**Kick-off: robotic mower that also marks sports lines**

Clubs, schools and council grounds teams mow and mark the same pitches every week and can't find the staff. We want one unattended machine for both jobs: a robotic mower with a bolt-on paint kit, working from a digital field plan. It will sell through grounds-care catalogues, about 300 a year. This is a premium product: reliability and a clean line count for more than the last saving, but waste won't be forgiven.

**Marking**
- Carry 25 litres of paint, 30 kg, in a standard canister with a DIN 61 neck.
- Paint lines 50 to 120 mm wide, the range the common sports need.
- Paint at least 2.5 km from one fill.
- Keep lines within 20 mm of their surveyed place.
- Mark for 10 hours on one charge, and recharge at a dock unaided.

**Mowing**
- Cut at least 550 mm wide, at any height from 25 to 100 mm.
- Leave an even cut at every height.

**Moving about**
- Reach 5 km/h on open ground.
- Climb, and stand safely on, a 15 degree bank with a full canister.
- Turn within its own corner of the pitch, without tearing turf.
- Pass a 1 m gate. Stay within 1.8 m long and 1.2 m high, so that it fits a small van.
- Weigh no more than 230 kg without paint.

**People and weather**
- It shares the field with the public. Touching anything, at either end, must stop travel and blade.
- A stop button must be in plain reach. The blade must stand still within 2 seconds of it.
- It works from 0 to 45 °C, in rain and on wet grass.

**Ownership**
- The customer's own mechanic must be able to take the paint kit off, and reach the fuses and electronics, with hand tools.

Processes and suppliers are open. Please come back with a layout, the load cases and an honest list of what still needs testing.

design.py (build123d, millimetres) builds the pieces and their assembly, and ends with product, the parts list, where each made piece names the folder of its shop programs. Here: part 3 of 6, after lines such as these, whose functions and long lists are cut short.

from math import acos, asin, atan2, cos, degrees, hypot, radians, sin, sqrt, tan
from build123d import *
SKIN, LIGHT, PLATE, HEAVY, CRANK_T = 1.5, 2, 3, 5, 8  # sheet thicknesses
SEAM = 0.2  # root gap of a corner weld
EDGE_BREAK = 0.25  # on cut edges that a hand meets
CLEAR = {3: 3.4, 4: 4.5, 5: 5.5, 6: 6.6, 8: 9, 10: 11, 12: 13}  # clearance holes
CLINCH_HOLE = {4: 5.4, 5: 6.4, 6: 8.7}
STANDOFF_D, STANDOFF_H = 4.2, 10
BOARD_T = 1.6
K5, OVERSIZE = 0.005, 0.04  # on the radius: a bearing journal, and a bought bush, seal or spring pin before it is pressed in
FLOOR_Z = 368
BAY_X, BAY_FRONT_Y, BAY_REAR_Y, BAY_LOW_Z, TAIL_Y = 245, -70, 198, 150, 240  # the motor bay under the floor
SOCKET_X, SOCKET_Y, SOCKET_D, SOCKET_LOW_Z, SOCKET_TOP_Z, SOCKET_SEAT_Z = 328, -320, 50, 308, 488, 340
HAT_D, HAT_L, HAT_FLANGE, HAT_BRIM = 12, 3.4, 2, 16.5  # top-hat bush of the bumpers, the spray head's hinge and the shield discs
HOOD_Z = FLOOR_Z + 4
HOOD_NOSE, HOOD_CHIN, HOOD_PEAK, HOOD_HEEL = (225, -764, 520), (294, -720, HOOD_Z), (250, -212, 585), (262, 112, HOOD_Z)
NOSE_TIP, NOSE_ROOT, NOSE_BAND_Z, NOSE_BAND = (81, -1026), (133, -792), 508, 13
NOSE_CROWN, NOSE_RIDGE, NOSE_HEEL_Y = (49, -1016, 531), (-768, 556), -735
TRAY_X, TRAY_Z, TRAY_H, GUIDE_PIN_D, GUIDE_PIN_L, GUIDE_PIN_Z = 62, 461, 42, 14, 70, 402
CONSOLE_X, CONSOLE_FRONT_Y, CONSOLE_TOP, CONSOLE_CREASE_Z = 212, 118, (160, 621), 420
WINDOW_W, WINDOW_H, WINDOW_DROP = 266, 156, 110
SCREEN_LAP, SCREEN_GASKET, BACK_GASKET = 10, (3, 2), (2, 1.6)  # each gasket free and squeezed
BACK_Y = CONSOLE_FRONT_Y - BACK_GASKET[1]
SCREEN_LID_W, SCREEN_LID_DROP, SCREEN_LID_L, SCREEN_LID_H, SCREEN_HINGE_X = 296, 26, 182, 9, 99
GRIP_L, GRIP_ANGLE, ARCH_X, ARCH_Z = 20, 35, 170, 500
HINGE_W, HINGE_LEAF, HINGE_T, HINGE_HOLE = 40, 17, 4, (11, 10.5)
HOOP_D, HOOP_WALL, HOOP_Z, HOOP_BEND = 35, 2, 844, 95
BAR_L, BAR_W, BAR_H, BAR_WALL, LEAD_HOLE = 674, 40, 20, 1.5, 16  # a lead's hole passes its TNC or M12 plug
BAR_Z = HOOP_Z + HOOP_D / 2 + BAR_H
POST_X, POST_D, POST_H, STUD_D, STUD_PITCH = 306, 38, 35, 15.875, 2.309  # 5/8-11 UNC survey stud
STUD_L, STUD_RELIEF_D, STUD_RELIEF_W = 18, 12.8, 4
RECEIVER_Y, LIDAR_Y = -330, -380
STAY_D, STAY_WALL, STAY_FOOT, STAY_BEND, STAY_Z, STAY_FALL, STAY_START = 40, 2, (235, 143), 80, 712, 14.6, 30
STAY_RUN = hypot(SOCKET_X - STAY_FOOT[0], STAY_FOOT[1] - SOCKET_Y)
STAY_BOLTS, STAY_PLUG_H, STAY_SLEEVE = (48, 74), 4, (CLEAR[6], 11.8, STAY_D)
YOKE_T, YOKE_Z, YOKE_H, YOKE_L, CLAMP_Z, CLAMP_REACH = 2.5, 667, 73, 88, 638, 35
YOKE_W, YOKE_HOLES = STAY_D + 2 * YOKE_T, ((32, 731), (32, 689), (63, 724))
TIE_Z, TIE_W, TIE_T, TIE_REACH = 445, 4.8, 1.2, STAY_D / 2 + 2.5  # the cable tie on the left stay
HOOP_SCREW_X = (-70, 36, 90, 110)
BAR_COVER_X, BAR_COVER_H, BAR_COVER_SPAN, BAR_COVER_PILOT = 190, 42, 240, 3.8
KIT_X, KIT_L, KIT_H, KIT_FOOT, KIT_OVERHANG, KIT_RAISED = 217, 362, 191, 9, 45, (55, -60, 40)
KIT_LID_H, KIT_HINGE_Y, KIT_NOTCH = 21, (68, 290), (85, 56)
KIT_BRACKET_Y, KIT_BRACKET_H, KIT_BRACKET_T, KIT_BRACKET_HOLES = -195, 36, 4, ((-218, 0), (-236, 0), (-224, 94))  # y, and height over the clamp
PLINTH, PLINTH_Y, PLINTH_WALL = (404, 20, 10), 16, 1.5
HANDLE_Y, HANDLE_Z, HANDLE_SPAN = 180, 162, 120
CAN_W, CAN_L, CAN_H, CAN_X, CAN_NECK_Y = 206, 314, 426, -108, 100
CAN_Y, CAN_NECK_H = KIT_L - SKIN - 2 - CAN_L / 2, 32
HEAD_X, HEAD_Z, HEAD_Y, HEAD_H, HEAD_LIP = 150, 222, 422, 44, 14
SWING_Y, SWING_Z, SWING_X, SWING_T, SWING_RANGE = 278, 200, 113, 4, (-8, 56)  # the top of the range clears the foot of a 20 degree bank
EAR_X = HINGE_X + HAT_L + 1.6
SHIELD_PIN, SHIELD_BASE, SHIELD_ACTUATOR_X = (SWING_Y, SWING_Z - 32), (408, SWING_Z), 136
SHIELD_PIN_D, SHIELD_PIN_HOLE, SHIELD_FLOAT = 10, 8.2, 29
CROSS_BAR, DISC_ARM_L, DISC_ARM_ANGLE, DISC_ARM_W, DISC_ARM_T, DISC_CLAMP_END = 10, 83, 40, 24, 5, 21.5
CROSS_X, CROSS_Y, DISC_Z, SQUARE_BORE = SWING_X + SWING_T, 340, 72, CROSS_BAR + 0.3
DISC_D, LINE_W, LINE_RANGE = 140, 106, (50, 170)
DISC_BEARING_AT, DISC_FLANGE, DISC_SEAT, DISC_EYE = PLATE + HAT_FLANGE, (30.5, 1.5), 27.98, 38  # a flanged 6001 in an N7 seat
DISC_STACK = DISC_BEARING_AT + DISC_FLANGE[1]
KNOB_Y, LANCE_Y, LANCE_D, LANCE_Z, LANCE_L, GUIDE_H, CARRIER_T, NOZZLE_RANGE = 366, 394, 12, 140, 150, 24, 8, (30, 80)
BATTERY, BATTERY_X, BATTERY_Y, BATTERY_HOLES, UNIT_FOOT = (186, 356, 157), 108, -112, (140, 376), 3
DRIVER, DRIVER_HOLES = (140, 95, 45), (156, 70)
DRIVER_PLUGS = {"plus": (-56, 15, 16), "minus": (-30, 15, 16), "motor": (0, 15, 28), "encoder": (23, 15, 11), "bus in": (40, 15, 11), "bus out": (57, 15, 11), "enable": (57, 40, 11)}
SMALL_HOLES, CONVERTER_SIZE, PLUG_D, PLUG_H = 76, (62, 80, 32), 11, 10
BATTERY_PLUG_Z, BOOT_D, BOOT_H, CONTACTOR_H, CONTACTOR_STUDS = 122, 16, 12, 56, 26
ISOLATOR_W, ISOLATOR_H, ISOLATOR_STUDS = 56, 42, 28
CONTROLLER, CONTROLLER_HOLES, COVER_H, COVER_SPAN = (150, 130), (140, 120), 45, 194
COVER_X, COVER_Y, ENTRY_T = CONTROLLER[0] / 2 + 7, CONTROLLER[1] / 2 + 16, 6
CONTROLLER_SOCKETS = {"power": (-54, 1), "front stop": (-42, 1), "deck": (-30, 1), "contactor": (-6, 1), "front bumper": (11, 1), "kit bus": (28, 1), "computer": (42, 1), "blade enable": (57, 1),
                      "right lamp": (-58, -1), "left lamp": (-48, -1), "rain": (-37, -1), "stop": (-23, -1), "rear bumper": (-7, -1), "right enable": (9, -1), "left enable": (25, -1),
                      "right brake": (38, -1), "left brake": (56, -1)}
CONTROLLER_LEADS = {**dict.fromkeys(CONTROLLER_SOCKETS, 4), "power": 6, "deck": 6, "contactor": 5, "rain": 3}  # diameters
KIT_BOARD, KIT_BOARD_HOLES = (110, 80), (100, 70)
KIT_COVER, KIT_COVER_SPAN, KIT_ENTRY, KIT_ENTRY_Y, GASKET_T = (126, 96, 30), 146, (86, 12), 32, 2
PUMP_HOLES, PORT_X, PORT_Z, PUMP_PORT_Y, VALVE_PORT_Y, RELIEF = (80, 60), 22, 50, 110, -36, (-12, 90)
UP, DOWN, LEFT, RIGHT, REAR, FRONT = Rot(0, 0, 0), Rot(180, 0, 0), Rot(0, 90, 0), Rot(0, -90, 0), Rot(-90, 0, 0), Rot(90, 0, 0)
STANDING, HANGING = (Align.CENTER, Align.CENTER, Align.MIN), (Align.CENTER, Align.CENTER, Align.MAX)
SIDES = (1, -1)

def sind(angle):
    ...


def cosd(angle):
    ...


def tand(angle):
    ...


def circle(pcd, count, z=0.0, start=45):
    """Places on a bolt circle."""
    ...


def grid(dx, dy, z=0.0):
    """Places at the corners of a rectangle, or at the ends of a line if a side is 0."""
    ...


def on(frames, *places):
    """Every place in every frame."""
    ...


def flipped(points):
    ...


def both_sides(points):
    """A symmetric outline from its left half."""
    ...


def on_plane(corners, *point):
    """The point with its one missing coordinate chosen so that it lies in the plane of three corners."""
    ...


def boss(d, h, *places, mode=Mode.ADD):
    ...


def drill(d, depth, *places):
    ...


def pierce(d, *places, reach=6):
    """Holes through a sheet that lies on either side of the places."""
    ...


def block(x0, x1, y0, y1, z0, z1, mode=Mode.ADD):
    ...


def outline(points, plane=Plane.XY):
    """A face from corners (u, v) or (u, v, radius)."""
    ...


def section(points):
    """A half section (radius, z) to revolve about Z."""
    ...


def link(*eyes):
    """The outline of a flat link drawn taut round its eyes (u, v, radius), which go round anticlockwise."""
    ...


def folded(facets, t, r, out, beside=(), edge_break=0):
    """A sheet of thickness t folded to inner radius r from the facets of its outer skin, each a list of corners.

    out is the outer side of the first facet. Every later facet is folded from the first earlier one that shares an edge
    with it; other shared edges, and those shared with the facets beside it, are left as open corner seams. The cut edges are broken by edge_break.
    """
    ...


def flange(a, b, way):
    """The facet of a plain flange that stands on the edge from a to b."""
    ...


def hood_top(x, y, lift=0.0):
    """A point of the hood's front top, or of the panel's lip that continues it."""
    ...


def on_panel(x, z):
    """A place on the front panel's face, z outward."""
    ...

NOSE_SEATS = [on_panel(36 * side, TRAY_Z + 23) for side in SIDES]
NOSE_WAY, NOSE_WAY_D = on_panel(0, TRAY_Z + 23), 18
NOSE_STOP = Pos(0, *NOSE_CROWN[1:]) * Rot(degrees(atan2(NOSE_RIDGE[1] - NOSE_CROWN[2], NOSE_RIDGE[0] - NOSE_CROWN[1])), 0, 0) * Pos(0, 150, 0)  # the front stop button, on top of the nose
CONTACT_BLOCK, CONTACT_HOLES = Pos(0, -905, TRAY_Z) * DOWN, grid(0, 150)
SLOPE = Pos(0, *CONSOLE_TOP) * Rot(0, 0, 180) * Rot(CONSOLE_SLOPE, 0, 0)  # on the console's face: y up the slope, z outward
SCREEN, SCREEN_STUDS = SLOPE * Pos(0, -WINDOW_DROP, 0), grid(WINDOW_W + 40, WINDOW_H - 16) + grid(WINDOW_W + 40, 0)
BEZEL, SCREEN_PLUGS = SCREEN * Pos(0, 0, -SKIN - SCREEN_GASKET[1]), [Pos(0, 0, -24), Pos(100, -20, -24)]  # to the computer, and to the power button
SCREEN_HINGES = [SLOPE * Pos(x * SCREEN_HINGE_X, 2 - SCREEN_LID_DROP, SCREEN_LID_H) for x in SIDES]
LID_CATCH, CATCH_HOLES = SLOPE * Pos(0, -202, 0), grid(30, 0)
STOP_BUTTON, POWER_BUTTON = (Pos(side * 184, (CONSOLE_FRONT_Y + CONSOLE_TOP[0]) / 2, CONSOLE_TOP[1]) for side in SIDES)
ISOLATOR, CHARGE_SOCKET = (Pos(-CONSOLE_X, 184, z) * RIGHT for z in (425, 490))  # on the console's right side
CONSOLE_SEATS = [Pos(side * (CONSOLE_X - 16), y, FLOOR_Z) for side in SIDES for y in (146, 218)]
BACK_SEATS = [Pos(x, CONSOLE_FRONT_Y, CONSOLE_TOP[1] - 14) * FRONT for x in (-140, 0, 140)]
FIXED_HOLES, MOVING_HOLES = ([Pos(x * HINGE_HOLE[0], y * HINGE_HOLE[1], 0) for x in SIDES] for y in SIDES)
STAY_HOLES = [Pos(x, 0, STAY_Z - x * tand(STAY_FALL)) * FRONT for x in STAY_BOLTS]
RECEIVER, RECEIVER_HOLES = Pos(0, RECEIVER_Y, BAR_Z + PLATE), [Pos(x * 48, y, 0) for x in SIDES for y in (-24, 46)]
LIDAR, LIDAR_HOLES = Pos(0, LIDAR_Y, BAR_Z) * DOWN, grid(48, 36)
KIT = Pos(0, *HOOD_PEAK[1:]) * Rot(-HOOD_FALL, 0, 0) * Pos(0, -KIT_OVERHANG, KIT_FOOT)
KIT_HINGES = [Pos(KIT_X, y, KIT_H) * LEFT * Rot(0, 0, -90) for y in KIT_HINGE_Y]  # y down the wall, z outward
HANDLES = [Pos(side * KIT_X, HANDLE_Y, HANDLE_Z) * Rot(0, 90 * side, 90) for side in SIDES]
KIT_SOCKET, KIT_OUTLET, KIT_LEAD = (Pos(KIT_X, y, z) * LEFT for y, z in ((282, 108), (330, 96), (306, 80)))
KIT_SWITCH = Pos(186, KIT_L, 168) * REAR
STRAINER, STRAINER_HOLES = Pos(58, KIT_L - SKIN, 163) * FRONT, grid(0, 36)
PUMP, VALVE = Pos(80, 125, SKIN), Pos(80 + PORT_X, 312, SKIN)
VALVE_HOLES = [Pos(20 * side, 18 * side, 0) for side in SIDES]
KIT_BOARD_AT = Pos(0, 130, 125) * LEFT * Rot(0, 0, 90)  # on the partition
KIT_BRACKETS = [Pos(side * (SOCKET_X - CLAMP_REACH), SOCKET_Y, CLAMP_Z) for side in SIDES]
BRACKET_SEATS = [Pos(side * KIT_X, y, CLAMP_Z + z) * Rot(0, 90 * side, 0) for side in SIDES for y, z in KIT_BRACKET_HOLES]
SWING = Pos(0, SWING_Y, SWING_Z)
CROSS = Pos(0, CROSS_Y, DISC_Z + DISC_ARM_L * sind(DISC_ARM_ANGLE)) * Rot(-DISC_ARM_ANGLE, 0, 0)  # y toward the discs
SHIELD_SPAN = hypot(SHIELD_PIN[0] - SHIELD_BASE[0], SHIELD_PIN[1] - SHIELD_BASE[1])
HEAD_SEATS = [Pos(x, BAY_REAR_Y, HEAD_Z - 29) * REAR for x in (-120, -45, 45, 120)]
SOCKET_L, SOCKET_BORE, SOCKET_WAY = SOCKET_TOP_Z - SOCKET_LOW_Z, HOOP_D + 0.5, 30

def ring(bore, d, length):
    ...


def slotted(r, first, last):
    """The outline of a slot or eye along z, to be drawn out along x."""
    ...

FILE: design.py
def make_nose_cover(edge_break=EDGE_BREAK):
    tip, root = (*NOSE_TIP, NOSE_BAND_Z), (*NOSE_ROOT, NOSE_BAND_Z)
    slant = (tip, root, NOSE_CROWN)
    ridge = on_plane(slant, None, *NOSE_RIDGE)
    heel, brow = (on_plane(slant, None, *hood_top(0, y, SKIN)[1:]) for y in (NOSE_HEEL_Y, NOSE_ROOT[1]))
    bevel, drop = [NOSE_CROWN, ridge, heel, brow, root, tip], (0, 0, -NOSE_BAND)
    band = flange(tip, root, drop)
    with BuildPart() as cover:
        add(folded([both_sides([NOSE_CROWN, ridge]), bevel, flipped(bevel), both_sides([NOSE_CROWN, tip]), both_sides([ridge, heel]),
                    band, flipped([tuple(p) for p in band]), flange(tip, flipped([tip])[0], drop)], SKIN, SKIN, (0, 0, 1), edge_break=edge_break))
        pierce(22.4, NOSE_STOP, reach=2)
    return cover.part


def make_nose_tray():
    front, (_, rear, _), (_, lean, _) = NOSE_TIP[1] + SKIN, on_panel(0, TRAY_Z).position, on_panel(0, TRAY_Z + TRAY_H).position
    low, high = [(TRAY_X, front, TRAY_Z), (TRAY_X, rear, TRAY_Z)], [(TRAY_X, front, TRAY_Z + TRAY_H), (TRAY_X, lean, TRAY_Z + TRAY_H)]
    side = low + high[::-1]
    with BuildPart() as tray:
        add(folded([both_sides(low), side, flipped(side), *[both_sides(end) for end in zip(low, high)]], SKIN, SKIN, (0, 0, -1)))
        pierce(CLEAR[6], *NOSE_SEATS, reach=2)
        pierce(NOSE_WAY_D, NOSE_WAY, reach=2)
        pierce(18, CONTACT_BLOCK, reach=2)
        pierce(CLINCH_HOLE[5], *on([CONTACT_BLOCK], *CONTACT_HOLES), reach=2)
    return tray.part


NOSE_PLATE_HOLES = on([NOSE_WAY.inverse()], *NOSE_SEATS)


def make_nose_plate():
    """Welded inside the tray's rear wall, and tapped for the nose screws."""
    with BuildPart() as plate:
        with BuildSketch():
            RectangleRounded(2 * (TRAY_X - SKIN - SEAM), 36, 2)
        extrude(amount=CRANK_T)
        pierce(NOSE_WAY_D + 4, UP, reach=CRANK_T)
        pierce(6, *NOSE_PLATE_HOLES, reach=CRANK_T)
    return plate.part


def make_nose_rib():
    """Backs the tray's walls between the guide pins."""
    x = TRAY_X - SKIN - SEAM / 2
    with BuildPart() as rib:
        extrude(outline(both_sides([(x - 2, 0), (x, 2), (x, 24)]), Plane.XZ), amount=HEAVY / 2, both=True)
    return rib.part


GUIDE_PIN_PROFILE = [(0, 0), (GUIDE_PIN_D / 2 - 1.5, 0), (GUIDE_PIN_D / 2, 1.5), (GUIDE_PIN_D / 2, GUIDE_PIN_L - 1), (GUIDE_PIN_D / 2 - 1, GUIDE_PIN_L), (0, GUIDE_PIN_L)]


def make_guide_pin():
    with BuildPart() as pin:
        revolve(section(GUIDE_PIN_PROFILE), Axis.Z)
    return pin.part


def make_contact_block():
    with BuildPart() as contacts:
        extrude(outline([(-95, 0), (95, 0), (95, 8), (85, 16), (-85, 16), (-95, 8)], Plane.YZ), amount=52, both=True)
        with Locations(*grid(56, 0, 16)):
            Box(24, 120, 2, align=STANDING)
        drill(CLEAR[5], 16, *on([Pos(0, 0, 16)], *CONTACT_HOLES))
        drill(10, 8, *on([Pos(0, 0, 16)], *CONTACT_HOLES))
    return contacts.part


# ---------------------------------------------------------------- console
def make_console():
    """Its four corner seams are TIG welded shut and dressed before it is coated. Its soles, and the screws through its face, are bedded on sealant."""
    x, (top_y, top_z) = CONSOLE_X, CONSOLE_TOP
    brow, ridge, crease = (x, CONSOLE_FRONT_Y, top_z), (x, top_y, top_z), (x, TAIL_Y, CONSOLE_CREASE_Z)
    toe, heel, hem = (x, TAIL_Y, FLOOR_Z), (x, CONSOLE_FRONT_Y, FLOOR_Z), (x, CONSOLE_FRONT_Y, top_z - 24)
    side = [brow, ridge, crease, toe, heel]
    sole = [toe, heel, (x - 28, heel[1] + 4, FLOOR_Z), (x - 28, TAIL_Y - 6, FLOOR_Z)]
    with BuildPart() as console:
        add(folded([both_sides([ridge, crease]), both_sides([brow, ridge]), both_sides([crease, toe]), side, flipped(side), sole, flipped(sole),
                    both_sides([brow, (x - 24, *hem[1:])])], SKIN, SKIN, (0, 1, 1)))
        for hand in SIDES:  # corner reliefs, which also drain it
            block(hand * (x - 14), hand * (x + 1), TAIL_Y - 3, TAIL_Y + 1, FLOOR_Z - 1, FLOOR_Z + 3.5, Mode.SUBTRACT)
        with BuildSketch(SCREEN):
            RectangleRounded(WINDOW_W, WINDOW_H, 8)
        extrude(amount=-SKIN, mode=Mode.SUBTRACT)
        pierce(4, *on([SCREEN], *SCREEN_STUDS), reach=2)
        pierce(CLINCH_HOLE[4], *on(SCREEN_HINGES, *on([Pos(0, 0, -SCREEN_LID_H)], *FIXED_HOLES)), reach=2)
        pierce(CLEAR[3], *on([LID_CATCH], *CATCH_HOLES), reach=2)
        pierce(22.4, STOP_BUTTON, POWER_BUTTON, ISOLATOR, CHARGE_SOCKET, reach=2)
        pierce(CLINCH_HOLE[6], *CONSOLE_SEATS, reach=2)
        pierce(CLINCH_HOLE[5], *BACK_SEATS, reach=2)
    return console.part


def make_console_back():
    """Shuts the hood's rear end; the leads pass through its arch."""
    edge = [(CONSOLE_X + 2, CONSOLE_TOP[1] - 1, 3), (CONSOLE_X + 2, ARCH_Z, 20), (HOOD_HEEL[0] + 3, HOOD_Z + 4), (HOOD_HEEL[0] + 3, FLOOR_Z), (ARCH_X, FLOOR_Z), (ARCH_X, ARCH_Z, 20)]
    with BuildPart() as plate:
        extrude(outline(both_sides(edge), Plane.XZ.offset(-BACK_Y)), amount=SKIN)
        pierce(CLEAR[5], *BACK_SEATS)
    return plate.part


def make_back_gasket():
    """On the console's back, under its hem and the front edges of its sides."""
    top = CONSOLE_TOP[1] - 1
    edge = [(CONSOLE_X + 2, top, 3), (CONSOLE_X + 2, FLOOR_Z), (CONSOLE_X - 8, FLOOR_Z), (CONSOLE_X - 8, top - 22, 4)]
    with BuildPart() as gasket:
        extrude(outline(both_sides(edge), Plane.XZ.offset(-BACK_Y)), amount=-BACK_GASKET[0])
        pierce(CLEAR[5], *BACK_SEATS)
    return gasket.part


def make_screen():
    """10.1 inch terminal; its bezel lies on a gasket behind the console's face, and its feet set the squeeze."""
    with BuildPart() as screen:
        with BuildSketch():
            RectangleRounded(WINDOW_W + 12, WINDOW_H + 6, 10)
        extrude(amount=-24)
        with BuildSketch():
            RectangleRounded(WINDOW_W + 56, WINDOW_H + 2 * SCREEN_LAP, 6)
        extrude(amount=-3)
        block(-109, 109, -68, 68, -1, 0, Mode.SUBTRACT)
        boss(10, SCREEN_GASKET[1], *SCREEN_STUDS)
        boss(PLUG_D, PLUG_H, *on(SCREEN_PLUGS, DOWN))
        pierce(CLEAR[4], *SCREEN_STUDS, reach=3)
    return screen.part


def make_screen_gasket():
    with BuildPart() as gasket:
        with BuildSketch():
            RectangleRounded(WINDOW_W + 2 * SCREEN_LAP, WINDOW_H + 2 * SCREEN_LAP, 8 + SCREEN_LAP)
            RectangleRounded(WINDOW_W, WINDOW_H, 8, mode=Mode.SUBTRACT)
        extrude(amount=-SCREEN_GASKET[0])
    return gasket.part


def make_screen_lid():
    """Drawn on the console's face; its lower edge is turned out as a grip."""
    x, top, low = SCREEN_LID_W / 2, -SCREEN_LID_DROP, -SCREEN_LID_DROP - SCREEN_LID_L
    face, drop = both_sides([(x, top, SCREEN_LID_H), (x, low, SCREEN_LID_H)]), (0, 0, -SCREEN_LID_H)
    with BuildPart() as lid:
        grip = flange(face[1], face[2], (0, -GRIP_L * cosd(GRIP_ANGLE), GRIP_L * sind(GRIP_ANGLE)))
        add(folded([face, flange(*face[:2], drop), flange(*face[2:], drop), grip], SKIN, SKIN, (0, 0, 1)))
        pierce(CLINCH_HOLE[4], *on([SLOPE.inverse() * hinge for hinge in SCREEN_HINGES], *MOVING_HOLES), reach=2)
    return lid.part


def fixed_leaf(riser):
    """The pin lies along x, over the origin; this leaf lies toward +y, on a riser."""
    with BuildPart() as leaf:
        block(-HINGE_W / 2, HINGE_W / 2, 5, HINGE_LEAF, -riser, HINGE_T)
        for side in SIDES:
            block(side * 10.1, side * HINGE_W / 2, 0, 6, 0, HINGE_T)
        boss(2 * HINGE_T, HINGE_W / 2 - 10.1, Pos(10.1, 0, HINGE_T) * LEFT, Pos(-10.1, 0, HINGE_T) * RIGHT)
        boss(4, 22, Pos(-11, 0, HINGE_T) * LEFT)
        drill(CLEAR[4], HINGE_T + riser, *on([Pos(0, 0, HINGE_T)], *FIXED_HOLES))
    return leaf.part


def moving_leaf():
    with BuildPart() as leaf:
        block(-HINGE_W / 2, HINGE_W / 2, -HINGE_LEAF, -5, 0, HINGE_T)
        block(-10, 10, -6, 0, 0, HINGE_T)
        boss(2 * HINGE_T, 20, Pos(-10, 0, HINGE_T) * LEFT)
        pierce(4.06, Pos(0, 0, HINGE_T) * LEFT, reach=11)
        drill(CLEAR[4], HINGE_T, *on([Pos(0, 0, HINGE_T)], *MOVING_HOLES))
    return leaf.part


def make_lid_catch():
    with BuildPart() as catch:
        block(-20, 20, -5, 5, 0, 4)
        block(-10, 10, -5, 5, 0, SCREEN_LID_H - SKIN)
        drill(3, 4, *on([Pos(0, 0, 4)], *CATCH_HOLES))
    return catch.part


def make_stop_button():
    with BuildPart() as button:
        revolve(section([(0, -40), (10, -40), (10, -14), (11, -14), (11, 0), (14.5, 0), (14.5, 6), (9, 6), (9, 12), (19, 13), (19, 20, 4), (0, 23)]), Axis.Z)
    return button.part


def make_power_button():
    with BuildPart() as button:
        revolve(section([(0, -26), (9, -26), (9, -14), (11, -14), (11, 0), (13, 0), (12, 2.5), (9, 2.5), (9, 1.5), (8.5, 1.5), (8.5, 3), (0, 3)]), Axis.Z)
    return button.part

# ---------------------------------------------------------------- hoop, stays and sensors
def bent_tube(corners, bend, d, wall):
    """A tube through corners (x, z)."""
    with BuildPart() as tube:
        with BuildLine(Plane.XZ) as path:
            FilletPolyline(*corners, radius=bend)
        with BuildSketch(Plane(path.line @ 0, z_dir=path.line % 0)):
            Circle(d / 2)
            Circle(d / 2 - wall, mode=Mode.SUBTRACT)
        sweep()
    return tube.part


HOOP_WAY_X, ANTENNA_LEAD_X, LIDAR_PLUG = 70, 262, Pos(42, -14, BAR_H / 2) * LEFT
RECEIVER_PLUG = Pos(-HOOP_WAY_X, 116, 38) * REAR
# Each antenna's lead drops straight through the bar into the hoop; the LiDAR's enters from the front and the receiver's from the rear
BAR_WAYS, HOOP_TOP_WAYS = grid(2 * ANTENNA_LEAD_X, 0, BAR_H / 2), grid(2 * ANTENNA_LEAD_X, 0, HOOP_Z + HOOP_D / 2)
HOOP_SIDE_WAYS = [Pos(side * HOOP_WAY_X, -side * HOOP_D / 2, HOOP_Z) * Rot(90 * side, 0, 0) for side in SIDES]
BAR_MOUNTS, RIVET_NUT_D, RIVET_NUT_L, RIVET_NUT_HEAD = grid(386, 0, BAR_H / 2), 6, 7, 0.5  # rivet nuts for accessories
BAR_COVER_AT = Pos(0, BAR_W / 2, 0) * REAR  # on the bar's rear face, y down
HOOP_SEATS, HOOP_PILOT = [Pos(x, 0, HOOP_Z - HOOP_D / 2) * DOWN for x in HOOP_SCREW_X], 2.8  # screws that close the hoop's vent holes


def make_hoop():
    with BuildPart() as hoop:
        add(bent_tube(both_sides([(SOCKET_X, SOCKET_SEAT_Z), (SOCKET_X, HOOP_Z)]), HOOP_BEND, HOOP_D, HOOP_WALL))
        drill(LEAD_HOLE, HOOP_D / 2, *HOOP_TOP_WAYS, *HOOP_SIDE_WAYS)
        drill(HOOP_PILOT, HOOP_D / 2, *HOOP_SEATS)
    return hoop.part


def make_sensor_bar():
    with BuildPart() as bar:
        with BuildSketch(Plane.YZ):
            RectangleRounded(BAR_W, BAR_H, 2 * BAR_WALL)
            RectangleRounded(BAR_W - 2 * BAR_WALL, BAR_H - 2 * BAR_WALL, BAR_WALL, mode=Mode.SUBTRACT)
        extrude(amount=BAR_L / 2, both=True)
        ends = bar.faces().filter_by(Axis.X)
        chamfer(ends.edges(), EDGE_BREAK)
        drill(LEAD_HOLE, BAR_H, *BAR_WAYS)
        drill(RIVET_NUT_D, 5, *BAR_MOUNTS)
        drill(BAR_COVER_PILOT, 5, *on([BAR_COVER_AT], *grid(BAR_COVER_SPAN, 0)))
    return bar.part


def make_bar_cover():
    """Hangs behind the bar and the hoop, and is notched for the receiver's lead."""
    top = 1.5 - BAR_H / 2
    with BuildPart() as cover:
        with BuildSketch():
            add(outline(both_sides([(BAR_COVER_X, top, 2), (BAR_COVER_X, BAR_H / 2, 2), (BAR_COVER_X - 30, top + BAR_COVER_H, 4)])))
            with Locations((-HOOP_WAY_X, top + BAR_COVER_H)):
                SlotOverall(30, 14, rotation=90, mode=Mode.SUBTRACT)
        extrude(amount=SKIN)
        pierce(CLEAR[5], *grid(BAR_COVER_SPAN, 0))
    return cover.part


def make_bar_grommet():
    """Slit; its tail lines the holes in the bar's underside and in the hoop, and its lip grips the lead."""
    r, tail = LEAD_HOLE / 2, BAR_H + 10
    with BuildPart() as rubber:
        revolve(section([(r - 1.5, -tail), (r, -tail), (r, -BAR_WALL - 2), (r + 1, -BAR_WALL), (r, -BAR_WALL), (r, 0), (r + 3, 0), (r + 3, 2), (1.6, 2), (1.6, -1), (r - 1.5, -1)]), Axis.Z)
    return rubber.part


def make_socket_grommet():
    """A slit plug that grips both leads where they leave the hoop's socket."""
    r = SOCKET_WAY / 2 + OVERSIZE
    with BuildPart() as rubber:
        revolve(section([(5.5, -10), (r - 1, -10), (r, -8), (r, 0), (r + 3, 0), (r + 3, 2), (5.5, 2)]), Axis.Z)
    return rubber.part


def make_rivet_nut():
    with BuildPart() as body:
        boss(RIVET_NUT_D + 1.5, RIVET_NUT_HEAD)
        boss(RIVET_NUT_D, RIVET_NUT_L, DOWN)
        pierce(4, UP, reach=RIVET_NUT_L)
    return body.part


def make_sensor_plate():
    z = BAR_Z + PLATE
    top = both_sides([(38, LIDAR_Y - 34, z), (108, SOCKET_Y - BAR_W / 2 - 2, z), (108, SOCKET_Y + BAR_W / 2 - 6, z), (62, SOCKET_Y + 50, z)])
    with BuildPart() as plate:
        add(folded([top, flange(*top[:2], (0, 0, -22)), flange(*top[-2:], (0, 0, -22))], PLATE, PLATE, (0, 0, 1)))
        pierce(CLEAR[5], *on([RECEIVER], *RECEIVER_HOLES), reach=4)
        pierce(CLEAR[3], *on([LIDAR], *LIDAR_HOLES), reach=4)
    return plate.part


STUD_TOP = POST_H + STUD_L
POST_PROFILE = [(0, 0), (POST_D / 2, 0), (POST_D / 2, POST_H - 1), (POST_D / 2 - 1, POST_H), (STUD_D / 2, POST_H), (STUD_D / 2, STUD_TOP - 1.7), (STUD_D / 2 - 1.7, STUD_TOP), (0, STUD_TOP)]


def make_antenna_post():
    with BuildPart() as post:
        revolve(section(POST_PROFILE), Axis.Z)
        add(Pos(0, 0, POST_H) * ring(STUD_RELIEF_D, POST_D, STUD_RELIEF_W), mode=Mode.SUBTRACT)  # the thread runs out, and the antenna seats on the shoulder
    return post.part


def make_gnss_antenna():
    with BuildPart() as antenna:
        with BuildSketch(Plane.XZ):
            with BuildLine():
                Polyline((0, 66), (0, 21), (STUD_D / 2, 21), (STUD_D / 2, 0), (30, 0), (52, 16), (70, 19), (76, 24), (76, 27), (74.5, 27), (74.5, 28), (76, 28), (76, 31), (72, 34))
                ThreePointArc((72, 34), (39, 57.5), (0, 66))
            make_face()
        revolve(axis=Axis.Z)
        drill(40, 15, *circle(104, 3, 15, 0))  # finger scallops
        boss(15, 32, Pos(ANTENNA_LEAD_X - POST_X, 0, -16))  # TNC socket and plug
    return antenna.part


RECEIVER_R, RECEIVER_SEAM = 110, 54


def make_receiver_base():
    with BuildPart() as base:
        revolve(section([(0, 8), (84, 8, 20), (RECEIVER_R - 2, 30, 20), (RECEIVER_R, RECEIVER_SEAM), (0, RECEIVER_SEAM)]), Axis.Z)
        with BuildSketch(Plane.XZ.offset(60)):  # camera bay
            with Locations((0, 34)):
                RectangleRounded(116, 32, 8)
        extrude(amount=RECEIVER_R - 66)
        block(26, 50, -RECEIVER_R - 2, 8 - RECEIVER_R, 23, 45, Mode.SUBTRACT)
        drill(12, 10, Pos(38, 2 - RECEIVER_R, 34) * FRONT)
        drill(7, 12, Rot(0, 0, -16) * Pos(RECEIVER_R - 7, 0, 20) * LEFT)  # breather
        boss(15, 45, RECEIVER_PLUG * DOWN)  # socket and plug
        with Locations((0, 0, 4)):
            with GridLocations(10, 0, 7, 1):
                Box(3, 136, 5, align=STANDING)  # cooling ribs
        boss(14, 9, *RECEIVER_HOLES)
        drill(5, 12, *on([Pos(0, 0, 12)], *RECEIVER_HOLES))
    return base.part


def make_receiver_dome():
    with BuildPart() as dome:
        with BuildSketch(Plane.XZ):
            with BuildLine():
                Polyline((0, RECEIVER_SEAM + 54), (0, RECEIVER_SEAM), (RECEIVER_R + 1, RECEIVER_SEAM), (RECEIVER_R + 1, RECEIVER_SEAM + 9))
                Spline((RECEIVER_R + 1, RECEIVER_SEAM + 9), (84, RECEIVER_SEAM + 41), (0, RECEIVER_SEAM + 54), tangents=((0, 1), (-1, 0)))
            make_face()
        revolve(axis=Axis.Z)
    return dome.part


def make_lidar():
    with BuildPart() as lidar:
        with BuildSketch():
            RectangleRounded(65, 65, 6)
        extrude(amount=36)
        with BuildSketch(Plane.XZ.offset(-32.5)):  # sunk front panel
            with Locations((0, 26)):
                RectangleRounded(44, 11, 2)
        extrude(amount=0.8, mode=Mode.SUBTRACT)
        with BuildSketch(Plane.XY.offset(13)):  # seam of the case
            Rectangle(70, 70)
            RectangleRounded(64, 64, 5.5, mode=Mode.SUBTRACT)
        extrude(amount=0.8, mode=Mode.SUBTRACT)
        boss(54, 42)
        boss(9, 10, LIDAR_PLUG * DOWN)
        drill(3, 8, *on([Pos(0, 0, 8)], *LIDAR_HOLES))
    return lidar.part


def make_lidar_window():
    with BuildPart() as window:
        revolve(section([(0, 42), (23, 42), (23, 73, 22), (0, 73)]), Axis.Z)
    return window.part


STAY_KNEE_Z = STAY_Z - STAY_RUN * tand(STAY_FALL)
STAY_PATH = [(STAY_START, STAY_Z - STAY_START * tand(STAY_FALL)), (STAY_RUN, STAY_KNEE_Z), (STAY_RUN, FLOOR_Z + STAY_PLUG_H)]


def make_stay():
    with BuildPart() as stay:
        add(bent_tube(STAY_PATH, STAY_BEND, STAY_D, STAY_WALL))
        pierce(STAY_SLEEVE[1] + 0.2, *STAY_HOLES, reach=STAY_D)
    return stay.part


def make_stay_sleeve():
    """Takes the pull of a yoke screw across the tube."""
    return ring(*STAY_SLEEVE)


STAY_PLUG_PROFILE = [(4, 0), (STAY_D / 2, 0), (STAY_D / 2, STAY_PLUG_H), (17.7, STAY_PLUG_H), (17.7, 17), (16.7, 18), (4, 18)]


def make_stay_plug():
    with BuildPart() as plug:
        revolve(section(STAY_PLUG_PROFILE), Axis.Z)
    return plug.part


def make_cable_tie():
    """Round the left stay and the shield actuator's lead."""
    eyes = lambda gap: link((0, 0, STAY_D / 2 + gap), (TIE_REACH, 0, TIE_REACH - STAY_D / 2 + gap))
    with BuildPart() as tie:
        extrude(eyes(TIE_T), amount=TIE_W / 2, both=True)
        block(-3, 3, STAY_D / 2, STAY_D / 2 + 6, -4, 4)
        extrude(eyes(0), amount=TIE_W, both=True, mode=Mode.SUBTRACT)
    return tie.part


def make_stay_yoke():
    """Wraps the hoop's leg, on whose axis its origin lies, and takes the stay between its cheeks."""
    r, centre = STAY_D / 2, (STAY_D - HOOP_D) / 2
    with BuildPart() as yoke:
        with BuildSketch(Plane.XY.offset(YOKE_Z)):
            with Locations((centre, 0)):
                Circle(r + YOKE_T)
                Rectangle(YOKE_L, 2 * (r + YOKE_T), align=(Align.MIN, Align.CENTER))
                Circle(r, mode=Mode.SUBTRACT)
                Rectangle(YOKE_L, 2 * r, align=(Align.MIN, Align.CENTER), mode=Mode.SUBTRACT)
        extrude(amount=YOKE_H)
        top = YOKE_Z + YOKE_H
        extrude(outline([(25, top), (YOKE_L + centre, top - 16), (YOKE_L + centre, top)], Plane.XZ), amount=STAY_D, both=True, mode=Mode.SUBTRACT)
        pierce(CLEAR[6], *STAY_HOLES, reach=STAY_D)
        pierce(4, *[Pos(x, 0, z) * FRONT for x, z in YOKE_HOLES], reach=STAY_D)
    return yoke.part


def make_tube_clamp():
    """Hinged stainless clamp with a wing screw outboard and a tapped boss inboard."""
    with BuildPart() as clamp:
        Cylinder(HOOP_D / 2 + 3, 26)
        boss(22, CLAMP_REACH - 10, Pos(-10, 0, 0) * RIGHT)
        block(15, 34, -8, 8, -11, 11)
        boss(9, 22, Pos(30, 0, 0) * LEFT)
        extrude(link((52, 0, 6), (72, -14, 7), (72, 14, 7)), amount=3, both=True)
        pierce(HOOP_D, UP, reach=14)
        drill(8, 15, Pos(-CLAMP_REACH, 0, 0) * RIGHT)
    return clamp.part


# ---------------------------------------------------------------- paint kit
def make_kit_box():
    x, (rise, step_x, step_l) = KIT_X, KIT_RAISED
    top = KIT_H + rise
    bottom = both_sides([(x, 0, 0), (x, KIT_L, 0)])
    front = flange(bottom[0], bottom[3], (0, 0, KIT_H))
    left = flange(bottom[0], bottom[1], (0, 0, KIT_H))
    right = [(-x, y, z) for y, z in ((0, 0), (KIT_L, 0), (KIT_L, top), (KIT_L - step_l, top), (KIT_L - step_l, KIT_H), (0, KIT_H))]
    rear = [(u, KIT_L, z) for u, z in ((x, 0), (-x, 0), (-x, top), (step_x, top), (step_x, KIT_H), (x, KIT_H))]
    with BuildPart() as box:
        add(folded([bottom, left, right, front, rear], SKIN, SKIN, (0, 0, -1)))
        pierce(CLINCH_HOLE[4], *on(KIT_HINGES, *FIXED_HOLES), reach=2)
        pierce(CLEAR[5], *on(HANDLES, *grid(HANDLE_SPAN, 0)), *on([STRAINER], *STRAINER_HOLES), reach=2)
        pierce(CLEAR[6], *on([KIT.inverse()], *BRACKET_SEATS), reach=2)
        pierce(22.4, KIT_SOCKET, KIT_SWITCH, reach=2)
        pierce(20.4, KIT_OUTLET, reach=2)
        pierce(12.4, KIT_LEAD, reach=2)
        pierce(CLINCH_HOLE[5], *on([PUMP], *grid(*PUMP_HOLES)), *on([VALVE], *VALVE_HOLES), reach=2)
        pierce(8, *[Pos(side * 60, KIT_L - 16, 0) for side in SIDES], reach=2)  # drains
    return box.part


def make_kit_plinth():
    """A tube under the box's front edge, where it overhangs the hood's ridge."""
    length, w, h = PLINTH
    with BuildPart() as plinth:
        with BuildSketch(Plane.YZ):
            RectangleRounded(w, h, PLINTH_WALL + 0.5)
            RectangleRounded(w - 2 * PLINTH_WALL, h - 2 * PLINTH_WALL, 0.5, mode=Mode.SUBTRACT)
        extrude(amount=length / 2, both=True)
    return plinth.part


def make_kit_partition():
    y0, y1 = SKIN, KIT_L - SKIN
    face = [(-SKIN, y, z) for y, z in ((y1, KIT_H), (y0, KIT_H), (y0, SKIN + 4), (y0 + 4, SKIN), (y1 - 4, SKIN), (y1, SKIN + 4))]
    with BuildPart() as wall:
        add(folded([face, flange(*face[:2], (20, 0, 0))], SKIN, SKIN, (-1, 0, 0)))
        pierce(STANDOFF_D, *on([KIT_BOARD_AT], *grid(*KIT_BOARD_HOLES)))
        pierce(CLINCH_HOLE[4], *on([KIT_BOARD_AT], *grid(KIT_COVER_SPAN, 0)))
    return wall.part


def make_canister_stop():
    top = both_sides([(80, 0, 0), (80, -22, 0)])
    with BuildPart() as stop:
        add(folded([top, flange(top[0], top[-1], (0, 0, 60))], SKIN, SKIN, (0, 0, -1)))
    return stop.part


def make_kit_lid():
    z, (notch_x, notch_l) = KIT_H + KIT_LID_H, KIT_NOTCH
    top = [(0, 0, z), (KIT_X, 0, z), (KIT_X, KIT_L, z), (notch_x, KIT_L, z), (notch_x, KIT_L - notch_l, z), (0, KIT_L - notch_l, z)]
    with BuildPart() as lid:
        add(folded([top, *[flange(top[k - 1], top[k], (0, 0, -KIT_LID_H)) for k in range(4)]], SKIN, SKIN, (0, 0, 1)))
        pierce(CLINCH_HOLE[4], *on(KIT_HINGES, *MOVING_HOLES), reach=2)
    return lid.part


def make_kit_bracket():
    """From its bolt on the tube clamp, x outward, back and in to the side of the box, and up it."""
    y, z, inward = KIT_BRACKET_Y - SOCKET_Y, KIT_BRACKET_H / 2, KIT_X - SOCKET_X + CLAMP_REACH
    leg = [(0, -22, -z), (0, -22, z), (0, y, z), (0, y, -z)]
    with BuildPart() as bracket:
        web = flange(*leg[2:], (inward, 0, 0))
        top = KIT_BRACKET_HOLES[-1][1] + 13
        upright = [*web[2:], *[(inward, y - ahead, up) for ahead, up in ((16, z), (16, top), (42, top), (51, z), (51, -z))]]
        add(folded([leg, web, upright], KIT_BRACKET_T, KIT_BRACKET_T, (1, 0, 0)))
        pierce(CLINCH_HOLE[6], *on([KIT_BRACKETS[0].inverse()], *BRACKET_SEATS[:len(KIT_BRACKET_HOLES)]))
        with BuildSketch(Plane.YZ):
            with Locations((20, 0)):
                SlotCenterToCenter(50, CLEAR[8])
        extrude(amount=-KIT_BRACKET_T, mode=Mode.SUBTRACT)
    return bracket.part


def make_right_kit_bracket():
    with BuildPart() as bracket:
        add(make_kit_bracket())
        mirror(about=Plane.YZ, mode=Mode.REPLACE)
    return bracket.part


def make_kit_handle():
    x = HANDLE_SPAN / 2
    with BuildPart() as handle:
        extrude(outline(both_sides([(x - 7, 19, 5), (x - 7, 0), (x + 7, 0), (x + 7, 29, 10)]), Plane.XZ), amount=8, both=True)
        drill(5, 12, *grid(HANDLE_SPAN, 0, 12))
    return handle.part


def make_kit_foot():
    with BuildPart() as foot:
        Cone(12.6, 15, KIT_FOOT, align=HANGING)
    return foot.part


def make_canister():
    """25 litre canister with a DIN 61 neck, and a capped vent ahead of its handle."""
    with BuildPart() as can:
        with BuildSketch():
            RectangleRounded(CAN_W, CAN_L, 26)
        extrude(amount=CAN_H)
        fillet(can.edges().group_by(Axis.Z)[-1], 22)
        fillet(can.edges().group_by(Axis.Z)[0], 12)
        offset(amount=-2, mode=Mode.SUBTRACT)
        with BuildSketch(*[Plane.YZ.offset(side * CAN_W / 2) for side in SIDES]):  # label panels
            with Locations((0, CAN_H / 2)):
                RectangleRounded(CAN_L - 90, CAN_H - 100, 20)
        extrude(amount=0.6, both=True, mode=Mode.SUBTRACT)
        with BuildSketch(*[Plane.XZ.offset(side * (CAN_L - 1) / 2) for side in SIDES]):  # ribs on both ends
            with Locations((0, CAN_H / 2)):
                with GridLocations(44, 0, 3, 1):
                    SlotOverall(CAN_H - 80, 14, rotation=90)
        extrude(amount=1.2, both=True)
        with BuildSketch(Plane.YZ):
            add(outline([(-112, CAN_H - 1), (-104, CAN_H + 42, 16), (20, CAN_H + 42, 30), (52, CAN_H - 1)]))
            with Locations((-40, CAN_H + 15)):
                RectangleRounded(84, 22, 9, mode=Mode.SUBTRACT)
        extrude(amount=17, both=True)
        vent = Pos(0, -128, CAN_H - 1)
        boss(20, 28, vent)
        boss(26, 16, vent * high(24))
        boss(61, CAN_NECK_H + 2, Pos(0, CAN_NECK_Y, CAN_H - 2))
        drill(50, CAN_NECK_H + 6, Pos(0, CAN_NECK_Y, CAN_H + CAN_NECK_H))
    return can.part


def make_canister_cap():
    """With the suction lance, and elbows for the suction and return hoses."""
    with BuildPart() as cap:
        revolve(section([(0, 0), (30.5, 0), (30.5, -18), (36, -18), (36, 6, 3), (0, 6)]), Axis.Z)
        drill(4, 21, *circle(73, 24, 3))  # grip flutes
        boss(16, 24, *grid(0, 26, 5))
        boss(14, 30, *on(grid(0, 26, 21), LEFT))
        boss(12, CAN_H + 20, Pos(0, 13, -CAN_H - 20))
        drill(8, CAN_H + 42, *grid(0, 26, 21))
        drill(8, 32, *on(grid(0, 26, 21), Pos(30, 0, 0) * LEFT))
    return cap.part


def make_strainer():
    """Drawn on the box's rear wall: y up, z into the box."""
    with BuildPart() as strainer:
        block(-10, 10, -28, 28, 0, 10)
        boss(20, 190, Pos(0, -30, 18) * REAR)
        boss(26, 16, *[Pos(0, y, 18) * REAR for y in (112, 136)])
        revolve(Pos(0, 86, 0) * section([(0, 36), (19, 36, 4), (19, 0), (21, 0), (21, -10), (15, -10), (15, -38, 8), (0, -38)]), Axis((0, 86, 0), (0, 0, 1)))
        drill(8, 190, Pos(0, 160, 18) * REAR)
        drill(5, 8, *on([Pos(0, 0, 8)], *STRAINER_HOLES))
    return strainer.part


def make_pump():
    with BuildPart() as pump:
        block(-48, 48, -40, 40, 0, UNIT_FOOT)
        block(-22, 22, -40, 40, 0, 24)
        boss(62, 115, Pos(0, -75, PORT_Z) * REAR)
        boss(84, 55, Pos(0, 40, PORT_Z) * REAR)
        ports = on([Pos(0, PUMP_PORT_Y, PORT_Z)], *on(grid(2 * PORT_X, 0), REAR))
        boss(16, 16, *on(ports, DOWN))
        drill(8, 40, *ports)
        boss(8, 2 * PORT_X + 8, Pos(-PORT_X - 4, PUMP_PORT_Y - 40, PORT_Z) * LEFT, mode=Mode.SUBTRACT)
        pierce(CLEAR[5], *grid(*PUMP_HOLES))
    return pump.part


def make_valve():
    """Inlet ahead, outlet to the left and the relief port on top."""
    with BuildPart() as valve:
        block(-27, 27, -25, 25, 0, UNIT_FOOT)
        block(-14, 14, -22, 22, 0, PORT_Z + 14)
        boss(26, 40, Pos(0, 9, PORT_Z + 14))
        boss(16, 16, Pos(0, VALVE_PORT_Y, PORT_Z) * REAR, Pos(10, 0, PORT_Z) * LEFT)
        boss(12, 28, Pos(0, *RELIEF) * DOWN)
        drill(8, 4 - VALVE_PORT_Y, Pos(0, VALVE_PORT_Y, PORT_Z) * FRONT)
        drill(8, 26, Pos(26, 0, PORT_Z) * LEFT)
        drill(5, RELIEF[1] - PORT_Z, Pos(0, *RELIEF))
        pierce(CLEAR[5], *VALVE_HOLES)
    return valve.part


def make_kit_plug():
    """Panel socket with the carrier's plug in it."""
    with BuildPart() as plug:
        revolve(section([(0, -16), (11, -16), (11, 0), (15, 0), (15, 20), (13, 22), (13, 48), (9, 54), (9, 66), (0, 66)]), Axis.Z)
    return plug.part


def make_kit_switch():
    with BuildPart() as switch:
        revolve(section([(0, -30), (11, -30), (11, 0), (18, 0), (16, 3), (8, 3), (8, 7), (0, 7)]), Axis.Z)
    return switch.part


def bulkhead(thread, bore=0):
    """A union or socket through the box's wall."""
    with BuildPart() as body:
        with BuildSketch():
            RegularPolygon(thread / 2 + 1.5, 6, major_radius=False)
        extrude(amount=4)
        revolve(section([(0, -9), (thread / 2, -9), (thread / 2, 4), (thread / 2 + 1.5, 6), (thread / 2 + 1.5, 19, 3), (0, 19)]), Axis.Z)
        if bore:
            pierce(bore, UP, reach=20)
    return body.part


# ---------------------------------------------------------------- spray head
def make_head_bracket():
    """Its ears carry the head's hinge, and the left one the pin on which the actuator pushes."""
    x, top, low = EAR_X + PLATE, SWING_Z + 14, SHIELD_PIN[1] - 12
    web = both_sides([(x, BAY_REAR_Y, top), (x, BAY_REAR_Y, low)])
    ear = [*web[:2], (x, SWING_Y + 7, low), (x, SWING_Y + 14, low + 7), (x, SWING_Y + 14, top - 7), (x, SWING_Y + 7, top)]
    with BuildPart() as bracket:
        add(folded([web, ear, flipped(ear)], PLATE, HEAVY, (0, -1, 0)))
        pierce(8.4, SWING * LEFT, reach=x + 1)
        pierce(SHIELD_PIN_HOLE, Pos(x, *SHIELD_PIN) * LEFT)
        pierce(CLINCH_HOLE[6], *HEAD_SEATS)
    return bracket.part


def make_head_plate():
    x, front, low = HEAD_X, SWING_Y - 14, HEAD_Z - HEAD_H
    top = both_sides([(x, front, HEAD_Z), (x, HEAD_Y, HEAD_Z)])
    side = [*top[:2], (x, HEAD_Y, HEAD_Z - HEAD_LIP), (x, HEAD_Y - 5, low + 10), (x, HEAD_Y - 18, low), (x, SWING_Y, low), (x, front, low + 10)]
    with BuildPart() as plate:
        add(folded([top, flange(top[1], top[2], (0, 0, -HEAD_LIP)), side, flipped(side)], LIGHT, LIGHT, (0, 0, 1)))
        pierce(HAT_D + 0.3, SWING * LEFT, reach=x + 1)
        pierce(SHIELD_PIN_HOLE, Pos(x, *SHIELD_BASE) * LEFT)
        pierce(8.3, Pos(0, KNOB_Y, HEAD_Z))
        pierce(LANCE_D + 4.2, Pos(0, LANCE_Y, HEAD_Z))
    return plate.part


def make_swing_arm():
    """Drawn in y and z; it is welded under the head plate, and its square eye keys the cross bar."""
    _, y, z = CROSS.position
    with BuildPart() as arm:
        extrude(outline([(y - 36, HEAD_Z - LIGHT), (y - 10, z - 13, 8), (y + 13, z - 13, 8), (y + 18, HEAD_Z - LIGHT)], Plane.YZ), amount=SWING_T)
        with Locations(CROSS):
            Box(2 * SWING_T, SQUARE_BORE, SQUARE_BORE, mode=Mode.SUBTRACT)
    return arm.part


STOP_PIN_X = LINE_RANGE[0] / 2 + DISC_STACK - 1.5


def make_cross_bar():
    with BuildPart() as bar:
        Box(2 * CROSS_X, CROSS_BAR, CROSS_BAR)
        drill(6, 16, Pos(CROSS_X, 0, 0) * LEFT, Pos(-CROSS_X, 0, 0) * RIGHT)
        pierce(3, *grid(2 * STOP_PIN_X, 0))
    return bar.part


DISC_CLAMP_PROFILE = [(5, DISC_ARM_T), (DISC_ARM_W / 2 - 0.5, DISC_ARM_T), (DISC_ARM_W / 2, DISC_ARM_T + 0.5), (DISC_ARM_W / 2, DISC_CLAMP_END - 0.5), (DISC_ARM_W / 2 - 0.5, DISC_CLAMP_END), (5, DISC_CLAMP_END)]
THUMB = Pos(0, 0, (DISC_ARM_T + DISC_CLAMP_END) / 2) * FRONT


def make_disc_arm():
    """The cross bar runs along z through its origin; the disc hangs at +y."""
    with BuildPart() as arm:
        with BuildSketch():
            add(link((0, 0, DISC_ARM_W / 2 + 2), (0, DISC_ARM_L, DISC_EYE / 2)))
            Rectangle(SQUARE_BORE + 0.3, SQUARE_BORE + 0.3, mode=Mode.SUBTRACT)
        extrude(amount=DISC_ARM_T)
        pierce(DISC_SEAT, Pos(0, DISC_ARM_L, 0))
    return arm.part


def make_disc_clamp():
    with BuildPart() as clamp:
        revolve(section(DISC_CLAMP_PROFILE), Axis.Z)
        Box(SQUARE_BORE, SQUARE_BORE, DISC_CLAMP_END, align=STANDING, mode=Mode.SUBTRACT)
        drill(5, DISC_ARM_W / 2, THUMB * Pos(0, 0, DISC_ARM_W / 2))
    return clamp.part


def make_shield_disc():
    """Clamped by its screw to the inner ring of a sealed bearing, which it screens from the paint."""
    return ring(8.2, DISC_D, PLATE)


def make_thumb_screw():
    with BuildPart() as screw:
        revolve(section([(0, -16), (2, -16), (2.5, -15.5), (2.5, 0), (5, 0), (5, 6), (10, 6), (10, 10), (0, 10)]), Axis.Z)
    return screw.part


def make_shield_actuator():
    """Along z from its base pin, which lies along x."""
    with BuildPart() as actuator:
        boss(2 * SHIELD_PIN_D, 19.6, Pos(-7.8, 0, 0) * LEFT)
        block(-9, 9, -28, 10, 8.5, 24)
        boss(17, 94, Pos(0, 0, 24))
        boss(17, 46, Pos(0, -19, 24))
        drill(10.1, 90, Pos(0, 0, 118))
        pierce(SHIELD_PIN_D + 0.1, LEFT, reach=13)
    return actuator.part


def make_shield_actuator_rod():
    """The head leans by its weight on the near end of the slotted eye, so discs and nozzle ride up together through the whole swing."""
    eye = lambda r: slotted(r, SHIELD_SPAN, SHIELD_SPAN + SHIELD_FLOAT)
    with BuildPart() as rod:
        boss(10, 94, Pos(0, 0, SHIELD_SPAN - 99))
        extrude(eye(SHIELD_PIN_D / 2 + 3.5), amount=5.8, both=True)
        extrude(eye(SHIELD_PIN_D / 2 + 0.05), amount=6, both=True, mode=Mode.SUBTRACT)
    return rod.part


GUIDE_PROFILE = [(LANCE_D / 2 + 0.15, -GUIDE_H), (10, -GUIDE_H), (10, 0), (8, 0), (8, LIGHT), (LANCE_D / 2 + 0.15, LIGHT)]
# M12 x 1 thread for the nozzle body below, a spigot for hose of 8 bore above, under a ferrule
LANCE_PROFILE = [(2.5, 0), (LANCE_D / 2 - 0.8, 0), (LANCE_D / 2, 0.8), (LANCE_D / 2, LANCE_L - 14), (4.3, LANCE_L - 14), (4.3, LANCE_L - 3), (3.6, LANCE_L), (2.5, LANCE_L)]


def make_lance_guide():
    with BuildPart() as guide:
        revolve(section(GUIDE_PROFILE), Axis.Z)
    return guide.part


def make_lance():
    with BuildPart() as lance:
        revolve(section(LANCE_PROFILE), Axis.Z)
    return lance.part


def make_nozzle_carrier():
    with BuildPart() as carrier:
        extrude(link((0, KNOB_Y - LANCE_Y, 10), (0, 0, 12)), amount=CARRIER_T)
        pierce(LANCE_D + 0.2, UP, reach=CARRIER_T)
        pierce(8, Pos(0, KNOB_Y - LANCE_Y, 0), reach=CARRIER_T)
    return carrier.part


def make_nozzle():
    """Body with its anti-drip cap, bayonet cap and flat-fan tip; its origin is the tip."""
    seat = LANCE_Z - NOZZLE_RANGE[1]
    with BuildPart() as nozzle:
        revolve(section([(1, 0), (5, 0), (5, 10), (13, 10), (13, 26), (9, 26), (9, seat - 4), (11, seat - 4), (11, seat + 10), (LANCE_D / 2, seat + 10), (LANCE_D / 2, seat), (2.5, seat), (2.5, 6), (1, 4)]), Axis.Z)
        extrude(outline(both_sides([(12, 24), (17, 12), (17, 8), (12, 10.5)]), Plane.XZ), amount=1.5, both=True)
        revolve(Pos(0, 0, 42) * REAR * section([(0, 6), (11, 6), (11, 14), (15, 14), (15, 26, 2), (6, 26), (6, 30), (0, 30)]), Axis((0, 0, 42), (0, 1, 0)))
        drill(5, 30, Pos(0, 0, 36))
    return nozzle.part


KNOB_STUD = 100


def make_height_knob():
    with BuildPart() as knob:
        revolve(section([(0, -KNOB_STUD), (4, -KNOB_STUD), (4, 0), (8, 0), (7, 16), (18, 20), (18, 27, 3), (0, 28)]), Axis.Z)
        drill(12, 14, *circle(41, 5, 29))
    return knob.part


# ---------------------------------------------------------------- electrics
def plug_row(size, count):
    """The feet of the keyed plugs along the front of a unit's top."""
    w, l, h = size
    return [Pos((w - 24) * (k / (count - 1) - 0.5), 12 - l / 2, h) for k in range(count)]


def cased_unit(size, holes, hole, ribs=0, plugs=0):
    """A bought unit in a ribbed case on a base plate."""
    w, l, h = size
    with BuildPart() as unit:
        with BuildSketch():
            RectangleRounded(w, l, 6)
        extrude(amount=h)
        with BuildSketch():
            RectangleRounded(max(w, holes[0] + 14), max(l, holes[1] + 14), 4)
        extrude(amount=UNIT_FOOT)
        if ribs:
            with Locations((0, 24, h)):
                with GridLocations((w - 24) / (ribs - 1), 0, ribs, 1):
                    Box(6, l, 12, mode=Mode.SUBTRACT)
        if plugs:
            boss(PLUG_D, PLUG_H, *plug_row(size, plugs))
        pierce(CLEAR[hole], *grid(*holes))
    return unit.part


def driver_plug(name):
    x, y, _ = DRIVER_PLUGS[name]
    return Pos(x, y - DRIVER[1] / 2, DRIVER[2])


def make_motor_driver():
    """Two booted M6 studs, a gland for the motor's lead, and four signal plugs, each with a key of its own."""
    with BuildPart() as driver:
        add(cased_unit(DRIVER, DRIVER_HOLES, 5, 9))
        for name, (*_, d) in DRIVER_PLUGS.items():
            boss(d, PLUG_H + 8, driver_plug(name) * Pos(0, 0, -8))
    return driver.part


def make_battery():
    w, l, h = BATTERY
    with BuildPart() as battery:
        add(cased_unit(BATTERY, BATTERY_HOLES, 6))
        block(-55, 55, -25, 25, h - 24, h, Mode.SUBTRACT)
        block(-55, 55, -8, 8, h - 9, h)  # sunk handle
        block(-30, 30, -l / 2 - 10, -l / 2, BATTERY_PLUG_Z - 12, BATTERY_PLUG_Z + 12)  # power and CAN socket
    return battery.part


def make_contactor():
    with BuildPart() as contactor:
        add(cased_unit((56, 50, 12), (SMALL_HOLES, 0), 5))
        boss(48, CONTACTOR_H)
        boss(BOOT_D, BOOT_H, *grid(CONTACTOR_STUDS, 0, CONTACTOR_H))
        boss(8, 10, Pos(0, -22, 24) * FRONT)  # plug of the coil and the auxiliary contact
    return contactor.part


def stud_rows(size, pitch, along, rows):
    """The front row of terminals, then the rear."""
    return [Pos(pitch * (k - (along - 1) / 2), pitch * (row - (rows - 1) / 2), size[2]) for row in range(rows) for k in range(along)]


def terminal_block(size, *terminals):
    """One pole only, under a cover, with a rubber boot over each lug."""
    with BuildPart() as holder:
        add(cased_unit(size, (size[0] + 14, 0), 5))
        boss(BOOT_D, BOOT_H, *stud_rows(size, *terminals))
    return holder.part


ISOLATOR_POLES = grid(ISOLATOR_STUDS, 0, -SKIN - ISOLATOR_H - BOOT_H)


def make_isolator():
    """Its key comes out in the off position."""
    with BuildPart() as switch:
        with BuildSketch(Plane.XY.offset(-SKIN)):
            RectangleRounded(ISOLATOR_W, ISOLATOR_W, 10)
        extrude(amount=-ISOLATOR_H)
        boss(22, 14, Pos(0, 0, -SKIN))
        boss(BOOT_D, BOOT_H, *ISOLATOR_POLES)
        boss(12, 20)
        block(-10, 10, -3, 3, 18, 38)
    return switch.part


def board(size, holes):
    with BuildPart() as laminate:
        with BuildSketch():
            Rectangle(*size)
        extrude(amount=BOARD_T)
        pierce(3.2, *grid(*holes))
    return laminate.part


def make_controller_board():
    return board(CONTROLLER, CONTROLLER_HOLES)


def make_kit_board():
    return board(KIT_BOARD, KIT_BOARD_HOLES)


def make_controller_cover():
    """Its soles are bedded on sealant, and a rubber cable entry shuts each end."""
    x, y = COVER_X, COVER_Y
    top = both_sides([(x, -y, COVER_H), (x, y, COVER_H)])
    wall = [*top[:2], (x, y, SKIN), (x, -y, SKIN)]
    sole = [*wall[2:], (x + 26, -y, SKIN), (x + 26, y, SKIN)]
    with BuildPart() as cover:
        add(folded([top, wall, flipped(wall), sole, flipped(sole)], SKIN, SKIN, (0, 0, 1)))
        pierce(CLEAR[5], *grid(COVER_SPAN, 0))
    return cover.part


SOCKET_Z = STANDOFF_H - PLATE + BOARD_T + 4

def controller_entry(edge):
    """Slit up from its foot to each hole, so that the leads go in with their plugs on; the cover squeezes it."""
    x, top = COVER_X - SKIN + 0.3, COVER_H - SKIN + 0.8
    with BuildPart() as entry:
        extrude(outline(both_sides([(x, 0), (x, top, 2.5)]), Plane.XZ), amount=ENTRY_T / 2, both=True)
        for name, (along, side) in CONTROLLER_SOCKETS.items():
            if side == edge:
                pierce(CONTROLLER_LEADS[name], Pos(along, 0, SOCKET_Z) * REAR)
    return entry.part
